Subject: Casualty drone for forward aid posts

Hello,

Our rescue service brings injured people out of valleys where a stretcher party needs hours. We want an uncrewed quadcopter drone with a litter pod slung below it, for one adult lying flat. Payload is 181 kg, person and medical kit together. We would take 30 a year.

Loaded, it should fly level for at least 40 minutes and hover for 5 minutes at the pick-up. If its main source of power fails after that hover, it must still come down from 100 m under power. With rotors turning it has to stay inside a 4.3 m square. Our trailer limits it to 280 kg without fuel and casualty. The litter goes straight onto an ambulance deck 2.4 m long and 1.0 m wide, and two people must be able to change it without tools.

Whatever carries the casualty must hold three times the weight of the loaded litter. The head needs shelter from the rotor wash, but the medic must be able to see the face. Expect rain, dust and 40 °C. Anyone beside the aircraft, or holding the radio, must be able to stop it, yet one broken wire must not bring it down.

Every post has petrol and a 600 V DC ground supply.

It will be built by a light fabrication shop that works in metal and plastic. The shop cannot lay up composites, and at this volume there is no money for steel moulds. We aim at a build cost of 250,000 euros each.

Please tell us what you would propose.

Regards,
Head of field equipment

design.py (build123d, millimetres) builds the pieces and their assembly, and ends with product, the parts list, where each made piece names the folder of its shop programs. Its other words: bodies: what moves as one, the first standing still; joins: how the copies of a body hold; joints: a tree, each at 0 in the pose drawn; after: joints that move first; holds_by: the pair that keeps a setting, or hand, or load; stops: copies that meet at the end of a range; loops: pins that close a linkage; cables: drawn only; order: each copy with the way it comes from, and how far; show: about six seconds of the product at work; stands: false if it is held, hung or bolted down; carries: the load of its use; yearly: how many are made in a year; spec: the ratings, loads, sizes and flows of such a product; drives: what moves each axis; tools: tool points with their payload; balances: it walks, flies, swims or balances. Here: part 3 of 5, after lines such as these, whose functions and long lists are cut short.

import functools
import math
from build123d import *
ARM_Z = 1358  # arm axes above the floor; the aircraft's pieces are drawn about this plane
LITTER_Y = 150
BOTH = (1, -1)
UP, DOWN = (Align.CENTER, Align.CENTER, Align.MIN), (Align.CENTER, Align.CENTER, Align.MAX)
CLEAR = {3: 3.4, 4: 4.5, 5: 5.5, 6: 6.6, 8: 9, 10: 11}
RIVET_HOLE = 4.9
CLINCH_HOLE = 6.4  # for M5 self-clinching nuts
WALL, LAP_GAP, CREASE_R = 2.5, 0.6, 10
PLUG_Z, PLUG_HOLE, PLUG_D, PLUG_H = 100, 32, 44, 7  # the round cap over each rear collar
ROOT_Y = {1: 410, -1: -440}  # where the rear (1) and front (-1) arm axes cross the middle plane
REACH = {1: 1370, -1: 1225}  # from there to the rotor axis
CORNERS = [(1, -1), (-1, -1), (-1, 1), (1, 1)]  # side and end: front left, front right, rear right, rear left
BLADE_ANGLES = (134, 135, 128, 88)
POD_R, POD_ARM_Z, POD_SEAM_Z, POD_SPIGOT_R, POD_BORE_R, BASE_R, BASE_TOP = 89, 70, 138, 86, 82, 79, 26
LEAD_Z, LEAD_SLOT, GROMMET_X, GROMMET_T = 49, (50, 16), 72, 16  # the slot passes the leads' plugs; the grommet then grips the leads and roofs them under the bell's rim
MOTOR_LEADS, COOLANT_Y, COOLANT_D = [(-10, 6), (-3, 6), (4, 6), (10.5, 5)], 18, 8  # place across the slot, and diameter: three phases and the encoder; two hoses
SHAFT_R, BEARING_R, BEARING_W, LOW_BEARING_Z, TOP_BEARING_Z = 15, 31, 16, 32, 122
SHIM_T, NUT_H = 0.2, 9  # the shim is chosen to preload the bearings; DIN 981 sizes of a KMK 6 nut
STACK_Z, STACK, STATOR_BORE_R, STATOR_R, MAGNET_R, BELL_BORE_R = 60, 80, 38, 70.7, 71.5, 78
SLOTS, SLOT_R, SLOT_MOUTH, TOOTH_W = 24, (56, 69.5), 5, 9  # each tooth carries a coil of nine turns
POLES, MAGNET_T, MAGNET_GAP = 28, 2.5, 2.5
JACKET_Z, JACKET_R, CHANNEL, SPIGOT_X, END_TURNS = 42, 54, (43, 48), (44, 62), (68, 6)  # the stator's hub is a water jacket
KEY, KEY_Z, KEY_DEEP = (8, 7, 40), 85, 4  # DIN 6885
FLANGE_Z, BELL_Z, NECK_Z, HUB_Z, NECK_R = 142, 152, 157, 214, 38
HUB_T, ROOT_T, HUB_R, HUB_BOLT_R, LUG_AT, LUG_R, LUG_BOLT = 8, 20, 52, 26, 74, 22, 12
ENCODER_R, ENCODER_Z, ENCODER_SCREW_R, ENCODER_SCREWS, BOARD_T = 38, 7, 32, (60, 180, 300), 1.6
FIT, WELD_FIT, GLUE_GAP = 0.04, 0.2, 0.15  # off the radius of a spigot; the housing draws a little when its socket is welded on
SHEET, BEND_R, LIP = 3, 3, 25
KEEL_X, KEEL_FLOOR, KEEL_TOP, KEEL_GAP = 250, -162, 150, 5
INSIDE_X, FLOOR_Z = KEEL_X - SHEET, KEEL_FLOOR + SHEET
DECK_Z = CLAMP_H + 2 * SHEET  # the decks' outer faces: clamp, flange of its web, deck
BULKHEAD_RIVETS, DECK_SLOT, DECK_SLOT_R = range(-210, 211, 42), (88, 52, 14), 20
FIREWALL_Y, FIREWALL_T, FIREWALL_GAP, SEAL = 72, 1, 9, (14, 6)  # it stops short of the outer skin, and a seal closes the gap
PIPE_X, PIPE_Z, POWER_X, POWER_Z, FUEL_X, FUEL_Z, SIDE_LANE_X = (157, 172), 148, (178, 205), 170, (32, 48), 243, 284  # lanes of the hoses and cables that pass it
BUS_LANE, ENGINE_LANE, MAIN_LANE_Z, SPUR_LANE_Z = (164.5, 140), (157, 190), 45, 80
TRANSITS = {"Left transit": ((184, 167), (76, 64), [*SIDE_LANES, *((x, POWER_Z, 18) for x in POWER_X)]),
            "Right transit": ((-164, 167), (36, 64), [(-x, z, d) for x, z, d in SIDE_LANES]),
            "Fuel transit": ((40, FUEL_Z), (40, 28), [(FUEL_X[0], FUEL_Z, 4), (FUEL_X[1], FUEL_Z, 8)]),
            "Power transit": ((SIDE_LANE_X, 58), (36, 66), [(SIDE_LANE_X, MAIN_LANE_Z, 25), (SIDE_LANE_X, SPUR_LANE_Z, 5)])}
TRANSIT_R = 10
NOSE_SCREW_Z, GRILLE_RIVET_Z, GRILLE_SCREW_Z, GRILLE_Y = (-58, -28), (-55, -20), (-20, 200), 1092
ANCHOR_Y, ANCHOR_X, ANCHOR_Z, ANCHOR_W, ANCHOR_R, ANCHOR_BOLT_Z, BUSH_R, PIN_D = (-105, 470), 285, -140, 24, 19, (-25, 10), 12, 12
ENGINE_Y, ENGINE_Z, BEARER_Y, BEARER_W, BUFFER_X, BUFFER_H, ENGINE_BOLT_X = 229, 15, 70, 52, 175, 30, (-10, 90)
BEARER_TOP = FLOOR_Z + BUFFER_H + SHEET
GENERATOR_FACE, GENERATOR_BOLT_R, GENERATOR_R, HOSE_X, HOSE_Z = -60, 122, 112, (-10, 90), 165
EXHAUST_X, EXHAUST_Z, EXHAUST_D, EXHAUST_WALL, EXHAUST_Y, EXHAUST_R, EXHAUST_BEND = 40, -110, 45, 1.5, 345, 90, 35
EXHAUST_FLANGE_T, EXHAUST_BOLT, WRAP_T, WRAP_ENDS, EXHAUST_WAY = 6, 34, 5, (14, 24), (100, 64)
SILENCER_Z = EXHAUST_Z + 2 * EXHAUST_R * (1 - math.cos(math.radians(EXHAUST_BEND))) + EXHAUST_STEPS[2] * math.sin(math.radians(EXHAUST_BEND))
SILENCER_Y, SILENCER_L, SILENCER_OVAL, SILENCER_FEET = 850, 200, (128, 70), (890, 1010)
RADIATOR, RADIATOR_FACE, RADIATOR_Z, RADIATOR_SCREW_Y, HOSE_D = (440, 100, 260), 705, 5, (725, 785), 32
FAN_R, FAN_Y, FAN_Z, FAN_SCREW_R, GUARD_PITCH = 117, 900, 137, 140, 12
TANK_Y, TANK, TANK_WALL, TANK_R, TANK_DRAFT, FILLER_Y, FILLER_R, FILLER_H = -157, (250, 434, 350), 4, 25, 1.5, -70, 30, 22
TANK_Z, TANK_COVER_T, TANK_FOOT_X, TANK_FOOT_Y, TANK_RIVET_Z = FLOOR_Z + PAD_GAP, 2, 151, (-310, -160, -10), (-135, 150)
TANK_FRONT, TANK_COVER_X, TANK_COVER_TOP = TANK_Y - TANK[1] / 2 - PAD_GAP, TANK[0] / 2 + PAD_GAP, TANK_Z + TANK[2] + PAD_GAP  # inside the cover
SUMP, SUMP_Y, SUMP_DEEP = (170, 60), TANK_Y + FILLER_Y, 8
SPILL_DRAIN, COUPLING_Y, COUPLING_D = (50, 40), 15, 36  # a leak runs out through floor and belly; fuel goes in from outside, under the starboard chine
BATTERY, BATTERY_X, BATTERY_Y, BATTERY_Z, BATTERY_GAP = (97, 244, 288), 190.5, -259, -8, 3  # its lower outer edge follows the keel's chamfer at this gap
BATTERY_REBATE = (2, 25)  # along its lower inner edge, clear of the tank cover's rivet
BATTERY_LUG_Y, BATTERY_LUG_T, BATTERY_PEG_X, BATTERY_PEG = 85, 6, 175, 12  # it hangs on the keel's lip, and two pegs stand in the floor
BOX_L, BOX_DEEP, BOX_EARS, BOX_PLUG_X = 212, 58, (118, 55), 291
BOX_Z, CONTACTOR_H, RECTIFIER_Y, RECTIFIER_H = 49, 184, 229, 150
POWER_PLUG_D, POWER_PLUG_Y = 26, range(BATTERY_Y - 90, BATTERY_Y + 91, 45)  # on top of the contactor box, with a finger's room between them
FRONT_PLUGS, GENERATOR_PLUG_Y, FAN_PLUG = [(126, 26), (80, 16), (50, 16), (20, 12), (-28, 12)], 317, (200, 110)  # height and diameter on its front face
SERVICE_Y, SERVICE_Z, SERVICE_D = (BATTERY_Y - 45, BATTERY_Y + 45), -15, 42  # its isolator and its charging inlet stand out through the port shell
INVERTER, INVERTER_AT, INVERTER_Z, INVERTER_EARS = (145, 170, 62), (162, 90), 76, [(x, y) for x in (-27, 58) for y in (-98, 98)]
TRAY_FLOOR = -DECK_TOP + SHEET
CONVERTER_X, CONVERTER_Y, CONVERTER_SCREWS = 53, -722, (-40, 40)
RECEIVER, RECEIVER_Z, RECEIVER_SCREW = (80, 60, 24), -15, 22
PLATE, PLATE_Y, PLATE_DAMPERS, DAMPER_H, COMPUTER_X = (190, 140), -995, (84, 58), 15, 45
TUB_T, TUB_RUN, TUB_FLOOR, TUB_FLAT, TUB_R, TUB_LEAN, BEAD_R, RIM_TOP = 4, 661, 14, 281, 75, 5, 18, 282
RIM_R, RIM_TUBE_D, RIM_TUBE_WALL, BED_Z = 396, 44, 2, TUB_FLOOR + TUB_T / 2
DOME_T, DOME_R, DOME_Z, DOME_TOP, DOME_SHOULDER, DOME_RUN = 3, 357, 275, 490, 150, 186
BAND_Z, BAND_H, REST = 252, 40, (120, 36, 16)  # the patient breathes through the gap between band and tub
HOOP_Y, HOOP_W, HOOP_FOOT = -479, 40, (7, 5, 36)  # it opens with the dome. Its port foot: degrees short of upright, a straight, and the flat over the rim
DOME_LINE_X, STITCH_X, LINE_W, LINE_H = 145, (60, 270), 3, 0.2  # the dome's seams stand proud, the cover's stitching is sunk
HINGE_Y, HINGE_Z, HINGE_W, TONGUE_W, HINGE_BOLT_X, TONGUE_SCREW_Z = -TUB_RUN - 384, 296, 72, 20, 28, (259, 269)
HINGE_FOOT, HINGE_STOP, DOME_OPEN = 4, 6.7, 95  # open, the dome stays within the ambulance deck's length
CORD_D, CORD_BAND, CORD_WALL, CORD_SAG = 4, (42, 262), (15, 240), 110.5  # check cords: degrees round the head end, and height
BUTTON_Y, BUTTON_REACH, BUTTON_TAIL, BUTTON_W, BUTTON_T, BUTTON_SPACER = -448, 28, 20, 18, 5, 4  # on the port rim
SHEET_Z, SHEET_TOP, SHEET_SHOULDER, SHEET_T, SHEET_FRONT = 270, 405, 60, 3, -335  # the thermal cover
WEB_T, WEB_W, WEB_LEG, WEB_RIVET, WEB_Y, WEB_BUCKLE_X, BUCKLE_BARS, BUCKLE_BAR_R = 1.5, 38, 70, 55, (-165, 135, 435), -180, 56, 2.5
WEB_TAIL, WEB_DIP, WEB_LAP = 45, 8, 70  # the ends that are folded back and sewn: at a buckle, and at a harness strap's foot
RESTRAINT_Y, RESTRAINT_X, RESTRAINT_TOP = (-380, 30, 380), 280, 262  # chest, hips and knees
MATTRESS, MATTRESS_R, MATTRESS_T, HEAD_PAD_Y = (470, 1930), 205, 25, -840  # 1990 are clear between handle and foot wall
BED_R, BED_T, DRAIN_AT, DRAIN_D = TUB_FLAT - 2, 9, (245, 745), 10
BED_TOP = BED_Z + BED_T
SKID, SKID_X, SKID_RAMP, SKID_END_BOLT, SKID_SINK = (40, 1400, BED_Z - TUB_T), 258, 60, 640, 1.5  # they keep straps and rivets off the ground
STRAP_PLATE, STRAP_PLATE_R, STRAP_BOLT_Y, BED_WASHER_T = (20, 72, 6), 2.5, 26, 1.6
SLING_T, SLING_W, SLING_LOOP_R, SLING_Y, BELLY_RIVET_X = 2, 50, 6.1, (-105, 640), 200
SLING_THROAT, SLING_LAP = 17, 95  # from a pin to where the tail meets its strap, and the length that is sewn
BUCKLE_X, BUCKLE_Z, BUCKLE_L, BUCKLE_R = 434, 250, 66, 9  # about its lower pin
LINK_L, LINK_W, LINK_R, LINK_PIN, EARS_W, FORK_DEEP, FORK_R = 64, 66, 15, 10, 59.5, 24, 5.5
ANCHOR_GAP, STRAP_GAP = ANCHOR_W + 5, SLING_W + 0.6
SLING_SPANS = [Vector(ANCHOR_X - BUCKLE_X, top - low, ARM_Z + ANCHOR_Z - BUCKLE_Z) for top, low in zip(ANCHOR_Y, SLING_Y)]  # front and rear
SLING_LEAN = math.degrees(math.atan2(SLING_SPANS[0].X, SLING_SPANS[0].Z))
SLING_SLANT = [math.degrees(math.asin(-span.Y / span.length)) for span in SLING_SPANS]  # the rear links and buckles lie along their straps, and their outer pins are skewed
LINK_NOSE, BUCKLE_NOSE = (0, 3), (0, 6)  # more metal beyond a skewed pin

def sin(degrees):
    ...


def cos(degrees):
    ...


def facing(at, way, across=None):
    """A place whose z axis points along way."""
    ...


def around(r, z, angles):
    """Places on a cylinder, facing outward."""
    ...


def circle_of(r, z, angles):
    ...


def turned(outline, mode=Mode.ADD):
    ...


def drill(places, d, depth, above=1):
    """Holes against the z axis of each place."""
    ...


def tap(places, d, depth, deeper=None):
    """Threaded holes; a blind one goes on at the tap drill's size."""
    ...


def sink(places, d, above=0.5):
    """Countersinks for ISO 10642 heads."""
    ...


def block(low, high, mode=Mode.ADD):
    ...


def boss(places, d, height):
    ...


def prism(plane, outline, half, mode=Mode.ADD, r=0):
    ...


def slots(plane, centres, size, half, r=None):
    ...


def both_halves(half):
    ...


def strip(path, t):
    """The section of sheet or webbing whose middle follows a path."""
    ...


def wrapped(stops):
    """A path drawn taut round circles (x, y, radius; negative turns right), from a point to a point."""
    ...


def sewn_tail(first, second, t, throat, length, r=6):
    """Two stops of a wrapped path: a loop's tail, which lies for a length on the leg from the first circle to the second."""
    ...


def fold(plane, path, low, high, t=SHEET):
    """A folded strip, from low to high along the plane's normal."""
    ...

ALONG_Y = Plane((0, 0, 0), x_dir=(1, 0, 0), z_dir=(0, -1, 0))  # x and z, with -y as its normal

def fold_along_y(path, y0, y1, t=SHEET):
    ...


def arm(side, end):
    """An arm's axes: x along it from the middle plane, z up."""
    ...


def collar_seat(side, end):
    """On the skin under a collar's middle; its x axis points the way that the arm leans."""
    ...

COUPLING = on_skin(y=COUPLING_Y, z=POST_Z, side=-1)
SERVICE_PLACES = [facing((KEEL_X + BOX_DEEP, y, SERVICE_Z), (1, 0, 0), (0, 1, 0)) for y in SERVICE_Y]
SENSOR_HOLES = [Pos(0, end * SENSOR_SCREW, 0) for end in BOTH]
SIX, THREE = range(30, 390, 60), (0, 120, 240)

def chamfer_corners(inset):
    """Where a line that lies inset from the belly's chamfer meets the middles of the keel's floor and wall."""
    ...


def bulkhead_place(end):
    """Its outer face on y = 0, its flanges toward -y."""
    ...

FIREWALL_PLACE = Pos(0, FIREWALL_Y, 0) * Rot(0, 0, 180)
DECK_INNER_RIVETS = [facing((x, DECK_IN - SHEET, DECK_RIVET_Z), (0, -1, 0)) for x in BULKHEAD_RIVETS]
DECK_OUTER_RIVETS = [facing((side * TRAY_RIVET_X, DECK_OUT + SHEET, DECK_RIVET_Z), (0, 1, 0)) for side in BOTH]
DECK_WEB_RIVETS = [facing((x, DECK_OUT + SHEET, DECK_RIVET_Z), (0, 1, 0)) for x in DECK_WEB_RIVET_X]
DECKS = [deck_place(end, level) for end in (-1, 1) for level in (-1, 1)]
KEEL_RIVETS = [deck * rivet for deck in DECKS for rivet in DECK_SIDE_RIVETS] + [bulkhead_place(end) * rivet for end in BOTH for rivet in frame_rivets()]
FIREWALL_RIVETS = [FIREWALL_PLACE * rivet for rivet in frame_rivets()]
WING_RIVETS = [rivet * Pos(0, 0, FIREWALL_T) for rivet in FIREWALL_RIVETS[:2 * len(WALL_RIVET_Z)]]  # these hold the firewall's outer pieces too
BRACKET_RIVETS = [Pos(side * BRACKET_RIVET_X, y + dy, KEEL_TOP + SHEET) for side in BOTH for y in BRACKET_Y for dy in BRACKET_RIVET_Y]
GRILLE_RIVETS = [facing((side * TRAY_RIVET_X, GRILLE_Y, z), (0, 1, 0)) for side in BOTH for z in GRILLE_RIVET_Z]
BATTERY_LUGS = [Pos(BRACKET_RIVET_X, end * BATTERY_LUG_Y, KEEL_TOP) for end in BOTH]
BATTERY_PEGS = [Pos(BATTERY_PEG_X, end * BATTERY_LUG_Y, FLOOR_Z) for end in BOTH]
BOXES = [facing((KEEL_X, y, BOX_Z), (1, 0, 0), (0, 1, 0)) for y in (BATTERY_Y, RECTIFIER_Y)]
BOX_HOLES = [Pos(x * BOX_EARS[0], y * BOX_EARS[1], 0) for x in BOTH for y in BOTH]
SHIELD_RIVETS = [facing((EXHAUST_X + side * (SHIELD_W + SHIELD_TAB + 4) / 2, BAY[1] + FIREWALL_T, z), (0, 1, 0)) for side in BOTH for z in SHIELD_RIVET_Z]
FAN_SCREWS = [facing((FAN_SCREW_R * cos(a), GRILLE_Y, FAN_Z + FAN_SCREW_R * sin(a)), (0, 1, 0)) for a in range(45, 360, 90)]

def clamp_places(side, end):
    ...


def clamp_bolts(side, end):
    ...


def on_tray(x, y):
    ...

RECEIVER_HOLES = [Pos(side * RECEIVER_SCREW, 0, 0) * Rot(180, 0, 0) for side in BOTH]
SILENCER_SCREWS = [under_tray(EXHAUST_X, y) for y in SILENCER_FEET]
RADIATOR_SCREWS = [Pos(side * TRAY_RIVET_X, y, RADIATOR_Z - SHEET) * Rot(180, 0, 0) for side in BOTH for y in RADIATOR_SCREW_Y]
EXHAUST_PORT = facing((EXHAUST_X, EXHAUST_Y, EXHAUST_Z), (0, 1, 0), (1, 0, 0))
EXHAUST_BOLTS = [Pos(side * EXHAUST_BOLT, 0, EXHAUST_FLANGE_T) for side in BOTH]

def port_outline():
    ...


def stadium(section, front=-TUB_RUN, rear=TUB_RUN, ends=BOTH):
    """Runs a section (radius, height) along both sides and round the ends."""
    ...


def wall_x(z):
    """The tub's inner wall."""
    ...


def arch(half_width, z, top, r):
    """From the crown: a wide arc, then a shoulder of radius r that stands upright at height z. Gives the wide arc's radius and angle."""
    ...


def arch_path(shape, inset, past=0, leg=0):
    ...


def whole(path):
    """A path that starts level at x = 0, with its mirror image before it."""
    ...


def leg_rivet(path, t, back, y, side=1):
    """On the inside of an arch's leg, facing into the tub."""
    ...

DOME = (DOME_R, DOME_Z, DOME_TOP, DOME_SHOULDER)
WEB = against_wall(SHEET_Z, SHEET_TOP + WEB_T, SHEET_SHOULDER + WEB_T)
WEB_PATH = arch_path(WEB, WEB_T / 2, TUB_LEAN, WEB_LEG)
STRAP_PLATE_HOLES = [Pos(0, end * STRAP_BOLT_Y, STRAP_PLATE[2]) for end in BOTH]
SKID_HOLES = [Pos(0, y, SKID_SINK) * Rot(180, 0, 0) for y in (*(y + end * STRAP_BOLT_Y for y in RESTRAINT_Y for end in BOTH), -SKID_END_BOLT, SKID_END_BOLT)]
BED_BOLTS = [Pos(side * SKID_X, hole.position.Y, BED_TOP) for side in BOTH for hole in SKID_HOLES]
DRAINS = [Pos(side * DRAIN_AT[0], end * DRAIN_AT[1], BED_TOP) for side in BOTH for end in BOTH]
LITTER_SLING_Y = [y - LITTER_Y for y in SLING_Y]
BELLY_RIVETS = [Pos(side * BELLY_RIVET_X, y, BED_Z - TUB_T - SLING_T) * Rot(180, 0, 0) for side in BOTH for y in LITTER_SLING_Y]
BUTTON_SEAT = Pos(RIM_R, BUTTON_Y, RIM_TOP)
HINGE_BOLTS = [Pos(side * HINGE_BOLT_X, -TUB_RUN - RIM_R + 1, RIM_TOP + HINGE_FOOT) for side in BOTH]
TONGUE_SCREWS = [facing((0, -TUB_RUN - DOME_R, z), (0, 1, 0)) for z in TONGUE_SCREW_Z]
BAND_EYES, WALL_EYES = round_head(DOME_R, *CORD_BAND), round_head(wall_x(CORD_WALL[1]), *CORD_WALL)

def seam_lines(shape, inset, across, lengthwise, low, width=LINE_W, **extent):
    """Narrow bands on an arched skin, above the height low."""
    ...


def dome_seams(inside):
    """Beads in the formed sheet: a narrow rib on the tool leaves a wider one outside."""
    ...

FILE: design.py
def make_dome():
    with BuildPart() as dome:
        stadium(strip(arch_path(DOME, DOME_T / 2), DOME_T), rear=DOME_RUN - TUB_RUN, ends=[-1])
        add(dome_seams(False))
        add(dome_seams(True), mode=Mode.SUBTRACT)
    return dome.part


def make_dome_band():
    r, run = DOME_R + SHEET / 2, TUB_RUN + HOOP_Y - HOOP_W / 2 - 0.5
    with BuildPart() as band:
        fold(Plane.XY, ((r, run - TUB_RUN), -90, [run, (r, -180), run]), BAND_Z, BAND_Z + BAND_H)
        drill(TONGUE_SCREWS, CLEAR[4], SHEET + 1)
        drill(BAND_EYES, CORD_D + 0.5, SHEET + 1)
    return band.part


def make_dome_rest():
    """A rubber pad on the tub's wall; the dome's band stands on its edge."""
    with BuildPart() as rest:
        with BuildSketch():
            RectangleRounded(REST[0], REST[1], 4)
        extrude(amount=REST[2])
    return rest.part


def make_hoop():
    """Frames the dome's open end; the turn button holds its foot down."""
    (wide, angle), (r, turn) = arch_path(DOME, -SHEET / 2)[2]
    short, straight, flat = HOOP_FOOT
    steps = [DOME_Z - BAND_Z, (r, turn), (wide, 2 * angle), (r, turn + short), straight, (BEND_R + SHEET / 2, 90 - short), flat]
    with BuildPart() as hoop:
        fold_along_y(((-DOME_R - SHEET / 2, BAND_Z), 90, steps), HOOP_Y - HOOP_W / 2, HOOP_Y + HOOP_W / 2)
    return hoop.part


def make_turn_button():
    with BuildPart() as button:
        with BuildSketch():
            with Locations((0, (BUTTON_TAIL - BUTTON_REACH) / 2)):
                SlotOverall(BUTTON_REACH + BUTTON_TAIL, BUTTON_W, rotation=90)
        extrude(amount=BUTTON_T)
        drill([Pos(0, 0, BUTTON_T)], 6.2, BUTTON_T)
    return button.part


def make_hinge_fork():
    """Stands on the rim at the head end; drawn about its pin."""
    low, rear = RIM_TOP - HINGE_Z, -TUB_RUN - RIM_R + 1 - HINGE_Y
    with BuildPart() as fork:
        block((-HINGE_W / 2, rear - 8, low), (HINGE_W / 2, 8, low + HINGE_FOOT))
        block((-TONGUE_W / 2 - 10, rear - 8, low), (TONGUE_W / 2 + 10, 8, 7))
        slots(Plane.XZ.offset(HINGE_STOP - 10), [(0, low + 23)], (TONGUE_W + 0.4, 40), 10, r=4.5)  # its back wall stops the dome past upright
        drill([facing((HINGE_W, 0, 0), (1, 0, 0))], 6, 2 * HINGE_W)
        drill([Pos(0, -HINGE_Y, -HINGE_Z) * bolt for bolt in HINGE_BOLTS], CLEAR[5], HINGE_FOOT)
    return fork.part


def tongue_outline():
    back = -TUB_RUN - DOME_R - SHEET - HINGE_Y
    with BuildSketch() as outline:
        Polygon((0, -6), (back - 8, -6), (back - 8, BAND_Z + 1 - HINGE_Z), (back, BAND_Z + 1 - HINGE_Z), (back, 6), (0, 6), align=None)
        Circle(6)
        fillet([v for v in outline.vertices() if abs(v.X - back + 8) + abs(v.Y + 6) < 0.1], 4.5)
    return outline.sketch


def make_hinge_tongue():
    with BuildPart() as tongue:
        extrude(Plane.YZ * tongue_outline(), TONGUE_W / 2, both=True)
        drill([facing((TONGUE_W, 0, 0), (1, 0, 0))], 6.1, 2 * TONGUE_W)
        tap([Pos(0, -HINGE_Y - SHEET, -HINGE_Z) * screw for screw in TONGUE_SCREWS], 4, 8)
    return tongue.part


def make_thermal_cover():
    with BuildPart() as cover:
        stadium(strip(arch_path(WEB, WEB_T + SHEET_T / 2), SHEET_T), front=SHEET_FRONT, ends=[1])
        add(seam_lines(WEB, WEB_T, [], STITCH_X, RIM_TOP, front=SHEET_FRONT - 1, ends=[1]), mode=Mode.SUBTRACT)
    return cover.part


def neck_rows():
    """Where the cover's collar is sewn on the cover, and where the shut dome's hoop lies over it: y, arch, depth of its outside."""
    hoop_edge, over = HOOP_Y + HOOP_W / 2, WEB_T - SLING_T
    return [(hoop_edge - 12, DOME, 0.3), (hoop_edge + 2, DOME, 0.3), (SHEET_FRONT - 2, WEB, over), (SHEET_FRONT + 16, WEB, over)]


def make_cover_collar():
    with BuildPart() as collar:
        loft([Plane.XZ.offset(-y) * strip(whole(arch_path(shape, depth + SLING_T / 2)), SLING_T) for y, shape, depth in neck_rows()], ruled=True)
        split(bisect_by=Plane.XY.offset(RIM_TOP))
    return collar.part


def web_bar_angle(which):
    """Degrees from the crown, toward starboard, of the buckle's starboard (1) or port (-1) bar."""
    wide = arch(*WEB)[0]
    return math.degrees(math.asin(-WEB_BUCKLE_X / wide) + which * math.asin(BUCKLE_BARS / 2 / (wide + BUCKLE_BAR_R)))


def make_cover_strap(which):
    """Drawn on the port side: from its loop round the buckle's bar over the cover to the wall. The short one slides there, to draw the cover tight"""
    (wide, angle), shoulder_arc, leg = WEB_PATH[2]
    start, loop = which * web_bar_angle(which), BUCKLE_BAR_R + WEB_T / 2
    bar, dip = Vector(0, WEB_PATH[0][1] - wide) + Vector(sin(start), cos(start)) * (wide + loop), start + WEB_DIP
    tail = bar + Vector(sin(dip), cos(dip)) * loop + Vector(cos(dip), -sin(dip)) * WEB_TAIL
    with BuildPart() as strap:
        fold_along_y((tail, 180 - dip, [WEB_TAIL, (loop, 180 + WEB_DIP), (wide, angle + start), shoulder_arc, leg]), -WEB_W / 2, WEB_W / 2, WEB_T)
        drill([leg_rivet(WEB_PATH, WEB_T, WEB_LEG - WEB_RIVET, 0)], RIVET_HOLE, WEB_T + 1)
    return strap.part


def make_short_cover_strap():
    return make_cover_strap(1)


def make_long_cover_strap():
    return make_cover_strap(-1)


def make_restraint():
    """Half of a harness strap, with a sewn loop round its plate. At the plug it slides round the bar, and is drawn up to suit the patient"""
    wide, _, thick = STRAP_PLATE
    loop, z = BUCKLE_BAR_R + WEB_T / 2, BED_TOP + BED_WASHER_T + thick / 2
    inner, outer = ((SKID_X + way * (wide / 2 - STRAP_PLATE_R), z, (thick + WEB_T) / 2 + 0.05) for way in (-1, 1))
    body = (RESTRAINT_X - 110, RESTRAINT_TOP - 110 - loop, 110)
    stops = [*sewn_tail(outer, body, WEB_T, 25, WEB_LAP), inner, outer, body, (BUCKLE_BARS / 2, RESTRAINT_TOP, -loop), (BUCKLE_BARS / 2 + WEB_TAIL, RESTRAINT_TOP - loop + WEB_T + 0.1, 0)]
    with BuildPart() as restraint:
        fold_along_y(wrapped(stops), -WEB_W / 2, WEB_W / 2, WEB_T)
    return restraint.part


def make_strap_plate():
    """Round-edged bar that bridges a harness strap's loop; it is bolted through bed, tub and skid."""
    wide, long, thick = STRAP_PLATE
    with BuildPart() as plate:
        with BuildSketch(Plane.XZ):
            with Locations((0, thick / 2)):
                RectangleRounded(wide, thick, STRAP_PLATE_R)
        extrude(amount=long / 2, both=True)
        drill(STRAP_PLATE_HOLES, CLEAR[6], thick)
    return plate.part


def make_skid():
    wide, long, high = SKID
    ramp = high * math.tan(math.radians(SKID_RAMP))
    with BuildPart() as skid:
        prism(Plane.YZ, both_halves([(long / 2 - ramp, 0), (long / 2, high)]), wide / 2)
        for y in LITTER_SLING_Y:
            block((-wide, y - SLING_W / 2 - 2, high - SLING_T - 0.5), (wide, y + SLING_W / 2 + 2, high), Mode.SUBTRACT)
        drill(SKID_HOLES, CLEAR[6], high)
        sink(SKID_HOLES, 6, SKID_SINK)
    return skid.part


def make_bed_board():
    """Carries the patient across the tub's floor, and takes the bolts of harness and skids."""
    with BuildPart() as bed:
        with BuildSketch(Plane.XY.offset(BED_Z)):
            SlotCenterToCenter(2 * TUB_RUN, 2 * BED_R, rotation=90)
        extrude(amount=BED_T)
        drill(BED_BOLTS, CLEAR[6], 20)
        drill(DRAINS, DRAIN_D, 16)
        drill(BELLY_RIVETS, 14, 20)  # room for their tails
    return bed.part


def make_mattress():
    with BuildPart() as mattress:
        with BuildSketch():
            RectangleRounded(*MATTRESS, MATTRESS_R)
        extrude(amount=MATTRESS_T)
    return mattress.part


def make_head_pad():
    with BuildPart() as pad:
        with BuildSketch():
            RectangleRounded(280, 240, 80)
            Circle(55, mode=Mode.SUBTRACT)
        extrude(amount=MATTRESS_T)
    return pad.part


def make_belly_strap():
    """From one buckle under the tub to the other."""
    corner, pin = (TUB_FLAT, TUB_FLOOR + TUB_R, TUB_R + TUB_T / 2 + SLING_T / 2), (BUCKLE_X, BUCKLE_Z, SLING_LOOP_R)
    port = [corner, pin]
    starboard = [(-x, z, r) for x, z, r in port[::-1]]
    tail = sewn_tail(*starboard, SLING_T, SLING_THROAT, SLING_LAP)
    with BuildPart() as strap:
        fold_along_y(wrapped([*tail, *starboard, *port, *((-x, z, r) for x, z, r in tail[::-1])]), -SLING_W / 2, SLING_W / 2, SLING_T)
        drill([Pos(side * BELLY_RIVET_X, 0, BED_Z) for side in BOTH], RIVET_HOLE, 10)
    return strap.part


def make_sling_strap(k):
    """Straight webbing along z, from the buckle's pin to the link's."""
    span = SLING_SPANS[k].length - BUCKLE_L - LINK_L
    low, top = (0, 0, SLING_LOOP_R), (0, span, SLING_LOOP_R)
    tail = sewn_tail(low, top, SLING_T, SLING_THROAT, SLING_LAP)
    with BuildPart() as strap:
        fold_along_y(wrapped([*tail, low, top, *((x, span - z, r) for x, z, r in tail[::-1])]), -SLING_W / 2, SLING_W / 2, SLING_T)
    return strap.part


def make_front_sling():
    return make_sling_strap(0)


def make_rear_sling():
    return make_sling_strap(1)


def link_pins(k):
    """The release pin and the strap's pin of a front (0) or rear (1) link; each lies along its place's y."""
    return Rot(-SLING_SLANT[k], 0, 0), Pos(0, 0, -LINK_L)


def buckle_pins(k):
    """The sling's pin and the belly strap's."""
    return Pos(), Pos(0, 0, -BUCKLE_L) * Rot(-SLING_SLANT[k], 0, 0)


def shackle(top, low, r, forks):
    """Two cheeks and a bridge, rounded about the heights top and low. forks: the place, gap and bore of each pin."""
    with BuildSketch(ALONG_Y) as cheek:
        with Locations((0, (top + low) / 2)):
            SlotCenterToCenter(top - low, 2 * r, rotation=90)
    extrude(cheek.sketch, LINK_W / 2, both=True)
    for way, (pin, gap, bore) in zip(BOTH, forks):
        slots(Plane(pin * Plane.YZ.location), [(0, way * FORK_DEEP / 2)], (gap, 3 * FORK_DEEP), r + 1, r=FORK_R)
        drill([pin * facing((0, LINK_W, 0), (0, 1, 0))], bore, 2 * LINK_W)


def make_sling_link(k=0):
    """Forks the anchor above and carries the strap's pin below."""
    pins = link_pins(k)
    with BuildPart() as link:
        shackle(LINK_NOSE[k], -LINK_L, LINK_R, zip(pins, (ANCHOR_GAP, STRAP_GAP), (PIN_D + 0.1, LINK_PIN)))
        with Locations(*[pins[0] * Pos(0, side * (LINK_W + EARS_W) / 2, FORK_DEEP / 2) for side in BOTH]):
            Box(4 * LINK_R, LINK_W, 3 * FORK_DEEP, mode=Mode.SUBTRACT)
    return link.part


def make_rear_sling_link():
    return make_sling_link(1)


def make_sling_buckle(k=0):
    with BuildPart() as buckle:
        shackle(0, -BUCKLE_L - BUCKLE_NOSE[k], BUCKLE_R, [(pin, STRAP_GAP, LINK_PIN) for pin in buckle_pins(k)])
    return buckle.part


def make_rear_sling_buckle():
    return make_sling_buckle(1)


# ---------------------------------------------------------------- Standard parts
HEAD = {3: 5.5, 4: 7, 5: 8.5, 6: 10, 8: 13, 10: 16, 12: 18}
BUTTON_HEAD = {4: 7.6, 5: 9.5, 6: 10.5, 8: 14, 10: 17.5}


def hexagon(z, across, height, mode=Mode.ADD):
    with BuildSketch(Plane.XY.offset(z)) as shape:
        RegularPolygon(across / 2, 6, major_radius=False)
    extrude(shape.sketch, height, mode=mode)


@functools.cache
def make_cap_screw(d, length):
    with BuildPart() as screw:
        turned([(0, -length), (d / 2, -length), (d / 2, 0), (HEAD[d] / 2, 0), (HEAD[d] / 2, 0.9 * d), (HEAD[d] / 2 - 0.1 * d, d), (0, d)])
        hexagon(0.45 * d, 0.8 * d, d, Mode.SUBTRACT)
    return screw.part


@functools.cache
def make_button_screw(d, length):
    r = BUTTON_HEAD[d] / 2
    with BuildPart() as screw:
        turned([(0, -length), (d / 2, -length), (d / 2, 0), (r, 0), (r, 0.08 * d), (0.8 * r, 0.33 * d), (0.42 * r, 0.55 * d), (0, 0.55 * d)])
        hexagon(0.2 * d, 0.6 * d, d, Mode.SUBTRACT)
    return screw.part


def make_countersunk_screw(d, length):
    with BuildPart() as screw:
        turned([(0, -length), (d / 2, -length), (d / 2, -0.62 * d), (1.12 * d, 0), (0, 0)])
        hexagon(-0.44 * d, 0.6 * d, d, Mode.SUBTRACT)
    return screw.part


def make_lock_nut(d, across, height, whole_height):
    with BuildPart() as nut:
        hexagon(0, across, height)
        boss([Pos()], 0.94 * across, whole_height)
        drill([Pos(0, 0, whole_height)], d, whole_height)
    return nut.part


def make_ring(bore, outside, high, low=0):
    """Washers, standoffs, inserts, bushes and bearing rings."""
    with BuildPart() as part:
        turned([(bore / 2, low), (outside / 2, low), (outside / 2, high), (bore / 2, high)])
    return part.part


def make_dowel(d, length):
    with BuildPart() as dowel:
        turned([(0, 0), (0.4 * d, 0), (d / 2, 0.1 * d), (d / 2, length - 0.1 * d), (0.4 * d, length), (0, length)])
    return dowel.part


def make_clinch_nut():
    with BuildPart() as nut:
        turned([(2.5, -0.9), (CLINCH_HOLE / 2, -0.9), (CLINCH_HOLE / 2, 0), (4.35, 0), (4.35, 2), (2.5, 2)])
    return nut.part


@functools.cache
def make_nut_plate(d):
    with BuildPart() as plate:
        turned([(d / 2, 0), (d + 3, 0), (d + 3, 0.25 * d), (0.8 * d, 0.25 * d), (0.8 * d, 1.2 * d), (d / 2, 1.2 * d)])
    return plate.part


@functools.cache
def make_rivet(grip):
    """4.8 blind rivet, as set."""
    with BuildPart() as rivet:
        turned([(0, -grip - 4), (2.6, -grip - 4), (3.5, -grip - 1.5), (3.5, -grip), (2.4, -grip), (2.4, 0), (5, 0), (5, 0.7), (3, 1.7), (0, 2)])
    return rivet.part

def make_buffer(d, high, thread, deep):
    with BuildPart() as buffer:
        boss([Pos()], d, high)
        drill([Pos(0, 0, high), Rot(180, 0, 0)], thread, deep)
    return buffer.part


def make_transit(name):
    """Split, so that it closes round the cables, and grooved for the firewall."""
    middle, (wide, high), passing = TRANSITS[name]
    with BuildPart() as transit:
        for grow, y, thick in ((4, -3, 3), (0, 0, FIREWALL_T), (4, FIREWALL_T, 3)):
            with BuildSketch(Plane.XZ.offset(-FIREWALL_Y - y)):
                with Locations(middle):
                    RectangleRounded(wide + 2 * grow, high + 2 * grow, TRANSIT_R + grow)
            extrude(amount=-thick)
        for x, z, d in passing:
            drill([facing((x, FIREWALL_Y, z), (0, 1, 0))], d, 5, 5)
    return transit.part


def make_hole_plug():
    r, rim, grip = PLUG_HOLE / 2, PLUG_D / 2, WALL + 0.3
    with BuildPart() as plug:
        with BuildSketch(Plane.XZ) as profile:
            with BuildLine():
                Polyline((0, PLUG_H), (0, 0), (r - 1.3, 0), (r - 1.3, -9), (r - 0.6, -9), (r + 0.4, -grip - 1), (r + 0.4, -grip), (r - 0.1, -grip), (r - 0.1, 0), (rim, 0), (rim, 2))
                RadiusArc((rim, 2), (0, PLUG_H), -(rim ** 2 + (PLUG_H - 2) ** 2) / (2 * (PLUG_H - 2)))
            make_face()
        revolve(profile.sketch, Axis.Z)
        with Locations((0, 0, -1)), PolarLocations(r, 8):
            Box(6, 5, 9, align=DOWN, mode=Mode.SUBTRACT)
    return plug.part


def make_slot_edging():
    """Guards the motors' leads where they come up through a deck."""
    def outline(grow, z):
        with BuildSketch(Plane.XY.offset(z)) as shape:
            RectangleRounded(DECK_SLOT[0] + 2 * grow, DECK_SLOT[1] + 2 * grow, DECK_SLOT_R + grow)
        return shape.sketch

    with BuildPart() as edging:
        for grow, z, high in ((4, -SHEET - 1.5, 1.5), (0, -SHEET, SHEET), (4, 0, 1.5)):
            extrude(outline(grow, z), high)
        extrude(outline(-1.5, 0), 2 * SHEET, both=True, mode=Mode.SUBTRACT)
    return edging.part


def make_shaft_nut():
    with BuildPart() as nut:
        turned([(SHAFT_R, 0), (22.5, 0), (22.5, NUT_H - 2), (19, NUT_H), (SHAFT_R, NUT_H)])
        with PolarLocations(22.5, 4):
            Box(4, 5, 20, mode=Mode.SUBTRACT)
    return nut.part


def make_stator_key():
    with BuildPart() as key:
        with BuildSketch():
            SlotOverall(KEY[2], KEY[0])
        extrude(amount=KEY[1])
    return key.part


def make_release_pin():
    r, grip = PIN_D / 2, EARS_W + 0.5
    with BuildPart() as pin:
        turned([(0, -grip - 11), (r - 1.8, -grip - 11), (r, -grip - 9.2), (r, 0), (8.5, 0), (8.5, 3), (r, 3), (r, 12), (0, 12)])
        with Locations(*[(side * 4.95, 0, -grip - 2.3) for side in BOTH]):
            Sphere(2.3)
    return pin.part


def make_release_handle():
    with BuildPart() as handle:
        turned([(PIN_D / 2, 3), (14, 3), (14, 21), (5.15, 21), (5.15, 14.8), (0, 14.8), (0, 12), (PIN_D / 2, 12)])
        fillet(handle.edges().filter_by(GeomType.CIRCLE).group_by(SortBy.RADIUS)[-1], 1.5)
    return handle.part


def make_release_button():
    with BuildPart() as button:
        boss([Pos(0, 0, 19)], 10, 7)
        fillet(button.edges().sort_by(Axis.Z)[-1], 0.6)
    return button.part


def make_buckle_half(socket):
    """Side-release buckle along x; its strap bars lie on z = 0."""
    bar = BUCKLE_BARS / 2 if socket else -BUCKLE_BARS / 2
    with BuildPart() as half:
        if socket:
            block((-8, -22.5, -2), (bar + 3, 22.5, 7))
            block((-8, -17, -0.5), (18, 17, 5.5), Mode.SUBTRACT)
            drill([Pos(6, side * 26, 7) for side in BOTH], 18, 10)
        else:
            block((bar - 3, -22.5, -2), (-8.1, 22.5, 7))
            block((-9, -16.8, -0.3), (17, 16.8, 5.3))
        block((bar - 6, -WEB_W / 2 - 0.5, -3), (bar + 6, WEB_W / 2 + 0.5, 8), Mode.SUBTRACT)
        with Locations((bar, 0, 0.1)):
            Cylinder(BUCKLE_BAR_R - 0.5, WEB_W + 4, rotation=(90, 0, 0))
    return half.part


# ---------------------------------------------------------------- Bought units
def make_stator():
    """Laminations, with open slots for the copper, on a jacket; the coolant runs once round it from one spigot to the other."""
    (inner, outer), (riser, tip), top = CHANNEL, SPIGOT_X, STACK_Z + STACK
    spigots = [along_x(riser, side * COOLANT_Y, LEAD_Z) for side in BOTH]
    with BuildPart() as stator:
        turned([(STATOR_BORE_R, JACKET_Z), (JACKET_R, JACKET_Z), (JACKET_R, STACK_Z), (STATOR_R, STACK_Z), (STATOR_R, top), (STATOR_BORE_R, top)])
        with BuildSketch(Plane.XY.offset(STACK_Z)) as gaps:
            Circle(SLOT_R[1])
            Circle(SLOT_R[0], mode=Mode.SUBTRACT)
            with PolarLocations(sum(SLOT_R) / 2, SLOTS):
                Rectangle(2 * (SLOT_R[1] - SLOT_R[0]), TOOTH_W, mode=Mode.SUBTRACT)
            with PolarLocations(STATOR_R, SLOTS, 180 / SLOTS):
                Rectangle(SLOT_MOUTH, SLOT_MOUTH)
        extrude(gaps.sketch, STACK, mode=Mode.SUBTRACT)
        turned([(inner, STACK_Z + 4), (outer, STACK_Z + 4), (outer, top - 4), (inner, top - 4)], Mode.SUBTRACT)
        block((inner - 1, -2, STACK_Z), (outer + 1, 2, top))
        boss(spigots, COOLANT_D, tip - riser)
        drill([spigot * Pos(0, 0, tip - riser) for spigot in spigots], COOLANT_D - 3, tip - riser)
        drill([Pos(riser, side * COOLANT_Y, STACK_Z + 6) for side in BOTH], COOLANT_D - 2, STACK_Z + 9 - LEAD_Z, 0)
        block((KEY_DEEP - KEY[1] - 0.3 - STATOR_BORE_R, -KEY[0] / 2 - 0.02, JACKET_Z), (0, KEY[0] / 2 + 0.02, top), Mode.SUBTRACT)
    return stator.part


def make_winding():
    r, high = END_TURNS
    with BuildPart() as winding:
        for low in (STACK_Z - high, STACK_Z + STACK):
            turned([(JACKET_R, low), (r, low), (r, low + high), (JACKET_R, low + high)])
        turned([(SLOT_R[0], STACK_Z), (SLOT_R[1], STACK_Z), (SLOT_R[1], STACK_Z + STACK), (SLOT_R[0], STACK_Z + STACK)])
        block((r - 8, MOTOR_LEADS[0][0] - 3.5, LEAD_Z - 4), (r - 2, MOTOR_LEADS[2][0] + 3, STACK_Z - 1))  # the phases' terminals
        add(make_stator(), mode=Mode.SUBTRACT)
    return winding.part


def make_magnet_ring():
    with BuildPart() as magnets:
        turned([(MAGNET_R, STACK_Z), (BELL_BORE_R - FIT, STACK_Z), (BELL_BORE_R - FIT, STACK_Z + STACK), (MAGNET_R, STACK_Z + STACK)])
        with PolarLocations(MAGNET_R, POLES):
            Box(2 * MAGNET_T, MAGNET_GAP, 400, mode=Mode.SUBTRACT)
    return magnets.part


def case(size, z=0, r=6):
    with BuildSketch(Plane.XY.offset(z)) as outline:
        RectangleRounded(size[0], size[1], r)
    extrude(outline.sketch, size[2])


def fins(size, z, deep):
    with Locations((0, 0, z + size[2])), GridLocations(10, 1, int(size[0] / 10) - 2, 1):
        Box(6, size[1] + 2, deep, align=DOWN, mode=Mode.SUBTRACT)


def sockets(places, d, high=10):
    boss([place * Pos(0, 0, -2) for place in places], d, high + 2)


def elbows(places, rise):
    sockets(places, POWER_PLUG_D, rise + POWER_PLUG_D / 2)


ENGINE = Pos(0, ENGINE_Y, ENGINE_Z)
ENGINE_BOLTS = [Pos(x, end * BEARER_Y, BEARER_TOP - ENGINE_Z) * Rot(180, 0, 0) for x in ENGINE_BOLT_X for end in BOTH]
GENERATOR_BOLTS = [facing((GENERATOR_FACE, GENERATOR_BOLT_R * cos(a), GENERATOR_BOLT_R * sin(a)), (-1, 0, 0)) for a in range(0, 360, 60)]
ENGINE_PLUGS = [*(facing((x, -26, 160), (0, -1, 0)) for x in FUEL_X), *(facing((40 + side * 28, 0, 160), (side, 0, 0)) for side in BOTH)]  # pump, fuel, two lanes of its control unit
SPARK_PLUGS = [Pos(x, -60, 111) * Rot(20, 0, 0) for x in (8, 72)]  # a socket wrench reaches them through the hatch
GENERATOR_PLUG = Pos(GENERATOR_FACE - 45, GENERATOR_PLUG_Y - ENGINE_Y, GENERATOR_R)
FILLER_PLUGS = [facing((x, FILLER_R + 3, 18), (0, 1, 0)) for x in (-8, 8)]  # pump and gauge, fuel
FILLER_PORTS = [*around(FILLER_R + 5, 13, (130, 180))]  # refuelling, vent
COUPLING_PORTS, COUPLING_L = [(6, 19), (-11, 8)], 45  # place along y and diameter of the same two
PORT_BOLTS = [ENGINE.inverse() * EXHAUST_PORT * bolt * Pos(0, 0, -EXHAUST_FLANGE_T) for bolt in EXHAUST_BOLTS]


def along_x(x, y=0, z=0):
    return facing((x, y, z), (1, 0, 0))


def make_engine():
    """Single-rotor engine, about its shaft, which lies across the aircraft."""
    with BuildPart() as engine:
        boss([along_x(GENERATOR_FACE)], 2 * GENERATOR_BOLT_R + 20, 14)
        boss([along_x(GENERATOR_FACE)], 180, 32)
        for x, thick, size in ((-30, 140, (244, 194)), (-5, 90, (260, 210))):
            with BuildSketch(Plane.YZ.offset(x)):
                SlotOverall(*size, rotation=90)
            extrude(amount=thick)
        boss([along_x(105), along_x(105, 0, 75)], 90, 35)  # coolant and oil pumps
        block((-28, -90, BEARER_TOP - ENGINE_Z), (108, 90, -95))
        boss([Pos(40, 0, 100)], 56, 80)  # throttle body
        boss([Pos(40, 10, 178)], 130, 70)  # air filter
        block((-28, 30, 100), (108, 70, HOSE_Z - ENGINE_Z + 19))  # thermostat housing
        sockets([facing((x, 70, HOSE_Z - ENGINE_Z), (0, 1, 0)) for x in HOSE_X], HOSE_D, 25)
        sockets(ENGINE_PLUGS, 12, 16)
        sockets([plug * Pos(0, 0, -3) for plug in SPARK_PLUGS], 18, 25)
        port = ENGINE.inverse() * EXHAUST_PORT
        block((EXHAUST_X - 22, 40, BEARER_TOP - ENGINE_Z), (EXHAUST_X + 22, EXHAUST_Y - ENGINE_Y - 15, -80))
        extrude(Plane(port) * port_outline(), -16)
        drill([port], EXHAUST_D - 3, 14)
        tap(PORT_BOLTS, 6, 16)
        tap(ENGINE_BOLTS, 8, 20)
        tap(GENERATOR_BOLTS, 8, 14)
    return engine.part


def make_generator():
    with BuildPart() as generator:
        boss([along_x(GENERATOR_FACE - 8)], 2 * GENERATOR_BOLT_R + 20, 8)
        boss([along_x(GENERATOR_FACE - 86)], 2 * GENERATOR_R, 80)
        drill([along_x(GENERATOR_FACE - 86, 75 * cos(a), 75 * sin(a)) * Rot(180, 0, 0) for a in range(0, 360, 36)], 26, 12)
        boss([GENERATOR_PLUG * Pos(0, 0, -70)], 34, 84)
        drill([bolt * Pos(0, 0, 8) for bolt in GENERATOR_BOLTS], CLEAR[8], 8)
    return generator.part


def make_silencer():
    def along_y(y):
        return facing((EXHAUST_X, y, SILENCER_Z), (0, 1, 0))

    with BuildPart() as silencer:
        with BuildSketch(Plane.XZ.offset(-SILENCER_Y)):
            with Locations((EXHAUST_X, SILENCER_Z)):
                SlotOverall(*SILENCER_OVAL)
        extrude(amount=-SILENCER_L)
        boss([along_y(SILENCER_Y)], EXHAUST_D, GRILLE_Y + 8 - SILENCER_Y)
        boss([on_tray(EXHAUST_X, y) for y in SILENCER_FEET], 22, 16)
        drill([along_y(GRILLE_Y + 8)], EXHAUST_D - 3, 300)
        drill([along_y(SILENCER_Y) * Rot(180, 0, 0)], EXHAUST_D + 0.2, 22)
        tap([screw * Pos(0, 0, -SHEET) for screw in SILENCER_SCREWS], 6, 14)
    return silencer.part


PUMP_FACE = RADIATOR_FACE - 40


def make_radiator():
    """Both cores, the pumps of motors and inverters, the shroud, and a ducted fan that blows out through its wire guard."""
    wide, deep, high = RADIATOR
    back, end, middle = RADIATOR_FACE + deep, GRILLE_Y - SHEET, RADIATOR_Z + high / 2

    def along_y(y, x=0, z=FAN_Z):
        return facing((x, y, z), (0, 1, 0))

    def shroud(inset, mode):
        with BuildSketch(Plane.XZ.offset(-back)) as mouth:
            with Locations((0, middle)):
                RectangleRounded(wide - 20 - 2 * inset, high - 10 - 2 * inset, 40)
        with BuildSketch(Plane.XZ.offset(-FAN_Y)) as throat:
            with Locations((0, FAN_Z)):
                RectangleRounded(*[2 * (FAN_R + 3 - inset) + 0.02] * 2, FAN_R + 3 - inset)
        loft([mouth.sketch, throat.sketch], mode=mode)

    with BuildPart() as radiator:
        prism(Plane.XZ.offset(-back + deep / 2), both_halves([(wide / 2, RADIATOR_Z), (wide / 2, RADIATOR_Z + high)]), deep / 2, r=12)
        slots(Plane.XZ.offset(-RADIATOR_FACE), [(0, RADIATOR_Z + z) for z in range(25, high - 20, 14)], (wide - 64, 10), deep + 1, r=1)
        shroud(0, Mode.ADD)
        shroud(3, Mode.SUBTRACT)
        boss([along_y(FAN_Y)], 2 * FAN_R + 5, end - FAN_Y)
        for screw in FAN_SCREWS:
            with Locations(facing(screw.position - Vector(0, SHEET, 0), (0, 1, 0), Vector(0, GRILLE_Y, FAN_Z) - screw.position)):
                with Locations((8, 0, 0)):
                    Box(36, 18, 16, align=DOWN)
        drill([along_y(end)], 2 * FAN_R - 1, end - FAN_Y)
        with Locations(along_y(FAN_Y + 40)):
            Cylinder(45, 100, align=UP)
            with PolarLocations(FAN_R / 2 + 15, 7):
                Box(FAN_R - 29.5, 40, 3, rotation=(35, 0, 0))
        with BuildSketch(along_y(end - 3)) as guard:
            for r in range(FAN_R - GUARD_PITCH + 1, 0, -GUARD_PITCH):
                Circle(r + 1)
                Circle(r - 1, mode=Mode.SUBTRACT)
            with PolarLocations(0, 2, 0, 180):
                Rectangle(2 * FAN_R + 2, 3)
        extrude(guard.sketch, 2)
        sockets([facing((x, RADIATOR_FACE, HOSE_Z), (0, -1, 0)) for x in HOSE_X], HOSE_D, 25)
        boss([along_y(PUMP_FACE, side * sum(PIPE_X) / 2, PIPE_Z) for side in BOTH], 56, RADIATOR_FACE - PUMP_FACE + 4)
        sockets([facing((side * x, PUMP_FACE, PIPE_Z), (0, -1, 0)) for side in BOTH for x in PIPE_X], 12, 15)
        sockets([facing((FAN_PLUG[0], RADIATOR_FACE, FAN_PLUG[1]), (0, -1, 0))], 14)
        block((-130, RADIATOR_FACE - 90, RADIATOR_Z + high - 40), (-70, RADIATOR_FACE + 4, RADIATOR_Z + high))  # header tank; its cap lies under the hatch
        boss([Pos(-100, RADIATOR_FACE - 62, RADIATOR_Z + high)], 46, 22)
        tap([screw * Pos(0, 0, -SHEET) for screw in RADIATOR_SCREWS + FAN_SCREWS], 6, 14)
    return radiator.part


def make_filler():
    """Refuelling valve, vent, pump, filter and gauge, on the tank's neck; it lifts out with the front cover off."""
    r, low = FILLER_R - 8, -TANK[2] - FILLER_H
    with BuildPart() as filler:
        turned([(0, low), (18, low), (18, low + 90), (5, low + 90), (5, -14), (r - 1, -14), (r + 0.6, -TANK_WALL - 0.5), (r, -TANK_WALL - 0.5), (r, 0),
                (FILLER_R + 6, 0), (FILLER_R + 6, 26), (0, 26)])
        sockets(FILLER_PLUGS, 11, 12)
        for port, (_, d) in zip(FILLER_PORTS, COUPLING_PORTS):
            sockets([port], d + 2, 12)
    return filler.part


def make_fuel_coupling():
    """Its flange lies between keel and shell; its y runs along the aircraft."""
    r = COUPLING_D / 2
    with BuildPart() as coupling:
        turned([(0, -COUPLING_L), (r, -COUPLING_L), (r, 0), (r + 5, 0), (r + 5, 4), (12, 4), (12, -12), (0, -12)])
        for y, d in COUPLING_PORTS:
            sockets([facing((0, y, -COUPLING_L), (0, 0, -1))], d, 12)
    return coupling.part


def make_battery():
    outer, low, top = BATTERY_X + BATTERY[0] / 2, BATTERY_Z - BATTERY[2] / 2, BATTERY_Z + BATTERY[2] / 2
    inner = outer - BATTERY[0]
    floor, wall = chamfer_corners(WALL + KEEL_GAP + SHEET + BATTERY_GAP)
    with BuildPart() as battery:
        with Locations((BATTERY_X, 0, BATTERY_Z)):
            Box(*BATTERY)
        fillet(battery.edges(), 6)
        prism(Plane.XZ, [floor, (wall[0], floor[1]), wall], BATTERY[1], Mode.SUBTRACT)
        block((inner, -BATTERY[1] / 2, low), (inner + BATTERY_REBATE[0], BATTERY[1] / 2, low + BATTERY_REBATE[1]), Mode.SUBTRACT)
        for end in BOTH:
            y = end * BATTERY_LUG_Y
            block((outer - 24, y - 12, top - 8), (outer, y + 12, KEEL_TOP))
            block((outer - 24, y - 12, KEEL_TOP), (KEEL_X + LIP - 2, y + 12, KEEL_TOP + BATTERY_LUG_T))
        drill([lug * Pos(0, 0, BATTERY_LUG_T) for lug in BATTERY_LUGS], CLEAR[5], BATTERY_LUG_T)
        boss([peg * Pos(0, 0, 2) for peg in BATTERY_PEGS], 20, low - FLOOR_Z)
        boss([peg * Pos(0, 0, -SHEET - 1) for peg in BATTERY_PEGS], BATTERY_PEG, 10)
        elbows([Pos(POWER_X[1], 0, top)], POWER_Z - top)
    return battery.part


def wall_case(high, finned):
    """On the keel's port wall: its x runs aft, its y up."""
    size = (BOX_L, high, BOX_DEEP)
    case(size)
    if finned:
        fins(size, 0, 5)
    for hole in BOX_HOLES:
        with Locations(hole * Pos(-math.copysign(4, hole.position.X), 0, 0)):
            Box(24, 16, 4, align=UP)
    drill([hole * Pos(0, 0, 4) for hole in BOX_HOLES], CLEAR[5], 4)


def box_end(end, up):
    return facing((end * BOX_L / 2, up, SIDE_LANE_X - KEEL_X), (end, 0, 0))


def box_top(along, high):
    return facing((along, high / 2, BOX_PLUG_X - KEEL_X), (0, 1, 0))


def make_contactor_box():
    isolator, inlet = (BOXES[0].inverse() * place for place in SERVICE_PLACES)
    with BuildPart() as box:
        wall_case(CONTACTOR_H, False)
        elbows([box_top(y - BATTERY_Y, CONTACTOR_H) for y in POWER_PLUG_Y], POWER_Z - BOX_Z - CONTACTOR_H / 2)
        for end, z, d in (*((-1, z, d) for z, d in FRONT_PLUGS), (1, MAIN_LANE_Z, 34), (1, SPUR_LANE_Z, 12)):
            sockets([box_end(end, z - BOX_Z)], d)
        sockets([isolator, inlet], SERVICE_D, 16)
        with Locations(isolator * Pos(0, 0, 16)):
            Box(10, SERVICE_D - 4, 20, align=UP)
    return box.part


def make_rectifier():
    with BuildPart() as box:
        wall_case(RECTIFIER_H, True)
        for end, z, d in ((-1, MAIN_LANE_Z, 34), (-1, SPUR_LANE_Z, 12), (1, MAIN_LANE_Z, 14)):
            sockets([box_end(end, z - BOX_Z)], d)
        sockets([box_top(GENERATOR_PLUG_Y - RECTIFIER_Y, RECTIFIER_H)], 32, 14)
    return box.part


INVERTER_PLUGS = [(y, z) for y in (-11, 11) for z in (24, 46)]  # on its inner face: three phases and the sensors
INVERTER_SPIGOT, INVERTER_BUS, INVERTER_PIPE = (45, 12), (45, 31), 40  # the motor's hoses beside them; CAN at both ends; two coolant rails on top


def make_inverter():
    with BuildPart() as inverter:
        case(INVERTER)
        foot = DECK_Z - INVERTER_Z
        for x, y in INVERTER_EARS:
            way = math.copysign(1, y)
            with Locations((x, y - way * 9, foot)):
                Box(16, 34, 4, align=UP)
            with Locations((x, y - way * 20, foot)):
                Box(16, 12, 1 - foot, align=UP)
        drill([Pos(x, y, foot + 4) for x, y in INVERTER_EARS], CLEAR[5], 4)
        sockets([facing((-INVERTER[0] / 2, y, z), (-1, 0, 0)) for y, z in INVERTER_PLUGS], 14)
        sockets([facing((-INVERTER[0] / 2, end * INVERTER_SPIGOT[0], INVERTER_SPIGOT[1]), (-1, 0, 0)) for end in BOTH], COOLANT_D + 2)
        sockets([facing((-INVERTER_BUS[0], end * INVERTER[1] / 2, INVERTER_BUS[1]), (0, end, 0)) for end in BOTH], 12)
        elbows([Pos(POWER_X[1] - INVERTER_AT[0], 0, INVERTER[2])], POWER_Z - INVERTER_Z - INVERTER[2])
        block((PIPE_X[0] - INVERTER_AT[0] - 9, -20, INVERTER[2]), (PIPE_X[1] - INVERTER_AT[0] + 9, 20, PIPE_Z - INVERTER_Z + 8))
        boss([facing((x - INVERTER_AT[0], -INVERTER_PIPE, PIPE_Z - INVERTER_Z), (0, 1, 0)) for x in PIPE_X], 12, 2 * INVERTER_PIPE)
    return inverter.part


CONVERTER = (96, 116, 40)


def make_converter():
    with BuildPart() as converter:
        case(CONVERTER)
        fins(CONVERTER, 0, 8)
        sockets([Pos(0, y, CONVERTER[2] - 8) for y in (-40, 40)], 16, 18)
        tap([Pos(0, y, 0) * Rot(180, 0, 0) for y in CONVERTER_SCREWS], 4, 12)
    return converter.part


def make_avionics_box(size, plugs):
    with BuildPart() as box:
        case(size, r=4)
        sockets([Pos(x, y, size[2]) for x, y in plugs], 9, 5)
    return box.part


def make_antenna():
    with BuildPart() as antenna:
        turned([(0, 0), (19, 0), (19, 40), (15, 52), (0, 56)])
        sockets([facing((0, 19, 40), (0, 1, 0))], 8, 6)
    return antenna.part


def make_belly_sensor(size, lens):
    """Lies face down on its seat in the nose; its z looks at the ground."""
    with BuildPart() as sensor:
        case(size, -size[2], 5)
        boss([Pos()], lens, 6)
        sockets([facing((0, -size[1] / 2, -size[2] / 2), (0, -1, 0))], 9, 6)
        tap(SENSOR_HOLES, 4, 12)
    return sensor.part


def make_stop_receiver():
    with BuildPart() as receiver:
        case(RECEIVER, r=4)
        sockets([facing((side * RECEIVER_SCREW, RECEIVER[1] / 2, RECEIVER[2] / 2), (0, 1, 0)) for side in BOTH], 10, 6)
        tap(RECEIVER_HOLES, 4, 12)
    return receiver.part


def make_panel_switch(mushroom):
    head = [(8, 11), (8, 20), (20, 22), (20, 32), (12, 38), (0, 39)] if mushroom else [(9, 11), (9, 16), (0, 16)]
    with BuildPart() as switch:
        turned([(0, -47), (10.5, -47), (10.5, -13), (11, -13), (11, 0), (14.75, 0), (14.75, 11), *head])
        if not mushroom:
            block((-10, -1.2, 15), (10, 1.2, 38))
    return switch.part


# ---------------------------------------------------------------- Where the copies stand
AIR, LITTER = Pos(0, 0, ARM_Z), Pos(0, LITTER_Y, 0)
FLIP = Rot(180, 0, 0)


def at(base, places, rise=0, flip=False):
    return [base * place * Pos(0, 0, rise) * (FLIP if flip else Pos()) for place in places]


def each(bases, places, rise=0, flip=False):
    return [place for base in bases for place in at(base, places, rise, flip)]


ARMS = [AIR * arm(*corner) for corner in CORNERS]
PODS = [place * Pos(REACH[end], 0, -POD_ARM_Z) * Rot(0, 0, 180) for place, (_, end) in zip(ARMS, CORNERS)]
ROTORS = [Pos(pod.position) * Rot(0, 0, angle) for pod, angle in zip(PODS, BLADE_ANGLES)]
BLADES = [Rot(0, 0, angle) * Pos(LUG_AT, 0, HUB_Z + HUB_T + ROOT_T / 2) for angle in THREE]
CLAMPS = [AIR * clamp for corner in CORNERS for clamp in clamp_places(*corner)]
CLAMP_BOLTS = [AIR * bolt for corner in CORNERS for bolt in clamp_bolts(*corner)]
COLLARS = [AIR * collar_seat(*corner) for corner in CORNERS]
INVERTERS = [AIR * Pos(side * INVERTER_AT[0], ROOT_Y[end] + end * INVERTER_AT[1], INVERTER_Z) * Rot(0, 0, 90 - 90 * side) for side, end in CORNERS]
WALL_BOXES, POD_ENCODERS = at(AIR, BOXES), circle_of(ENCODER_SCREW_R, 0, ENCODER_SCREWS)
FILLER = AIR * Pos(0, SUMP_Y, TANK_Z + TANK[2] + FILLER_H)
FUEL_COUPLING = AIR * facing(COUPLING.position, Plane(COUPLING).z_dir, Vector(0, 1, 0).cross(Plane(COUPLING).z_dir)) * Pos(0, 0, -WALL - KEEL_GAP)
TANK_WAIST = TANK_Z + TANK[2] / 2
TANK_PADS = [facing((0, TANK_FRONT, TANK_WAIST), (0, 1, 0), (1, 0, 0)), facing((0, FIREWALL_Y, TANK_WAIST), (0, -1, 0), (1, 0, 0)),  # its two ends, the cover's six, the floor's four
             *(facing((side * TANK_COVER_X, TANK_Y + end * 100, TANK_WAIST), (-side, 0, 0), (0, 1, 0)) for end in BOTH for side in BOTH),
             *(Pos(0, TANK_Y + end * 150, TANK_COVER_TOP) * FLIP for end in BOTH), *(Pos(0, TANK_Y + y, FLOOR_Z) for y in (-150, 10, 80, 150))]
PLATE_TOP, COMPUTER_Y = TRAY_FLOOR + DAMPER_H + SHEET, PLATE_Y + 10
SLING_ENDS = [(side, k) for side in BOTH for k in (0, 1)]  # front left, rear left, front right, rear right
LINKS = [Pos(side * ANCHOR_X, ANCHOR_Y[k], ARM_Z + ANCHOR_Z) * Rot(0, side * SLING_LEAN, 0) * Rot(SLING_SLANT[k], 0, 0) for side, k in SLING_ENDS]
SLING_BUCKLES = [link * Pos(0, 0, BUCKLE_L - SLING_SPANS[k].length) for link, (_, k) in zip(LINKS, SLING_ENDS)]
SLINGS = [buckle * Rot(0, 0, 90 - 90 * side) for buckle, (side, _) in zip(SLING_BUCKLES, SLING_ENDS)]
RELEASE_PINS = [link * link_pins(k)[0] for link, (_, k) in zip(LINKS, SLING_ENDS)]
PIN_START = facing((0, -LINK_W / 2, 0), (0, 1, 0))
HINGE = LITTER * Pos(0, HINGE_Y, HINGE_Z)
REST_Z = BAND_Z - (wall_x(BAND_Z) - DOME_R) * sin(TUB_LEAN) * cos(TUB_LEAN) - REST[1] / 2 * cos(TUB_LEAN)
BUTTON = LITTER * BUTTON_SEAT * Pos(0, 0, BUTTON_SPACER)


def cover_buckle(y):
    wide = arch(*WEB)[0]
    middle, half = (web_bar_angle(1) + web_bar_angle(-1)) / 2, (web_bar_angle(1) - web_bar_angle(-1)) / 2
    return LITTER * Pos(0, y, WEB[2] - wide) * Rot(0, -middle, 0) * Pos(0, 0, (wide + BUCKLE_BAR_R) * cos(half))


BUCKLES = [cover_buckle(y) for y in WEB_Y] + [LITTER * Pos(0, y, RESTRAINT_TOP) for y in RESTRAINT_Y]
PLACES = {
    "Keel": [AIR],
    "Deck": at(AIR, DECKS),
    "Deck web": at(AIR, DECKS[1::2]),
    "Bulkhead": [AIR * bulkhead_place(end) for end in BOTH],
    "Firewall": [AIR * FIREWALL_PLACE],
    "Frame rivet": at(AIR, KEEL_RIVETS) + each(at(AIR, DECKS), DECK_INNER_RIVETS + DECK_WEB_RIVETS),
    "Tray rivet": each(at(AIR, DECKS), DECK_OUTER_RIVETS) + at(AIR, GRILLE_RIVETS + BRACKET_RIVETS),
    "Firewall rivet": at(AIR, FIREWALL_RIVETS[len(WING_RIVETS):]),
    "Side firewall rivet": at(AIR, WING_RIVETS),
    "Shield rivet": at(AIR, SHIELD_RIVETS),
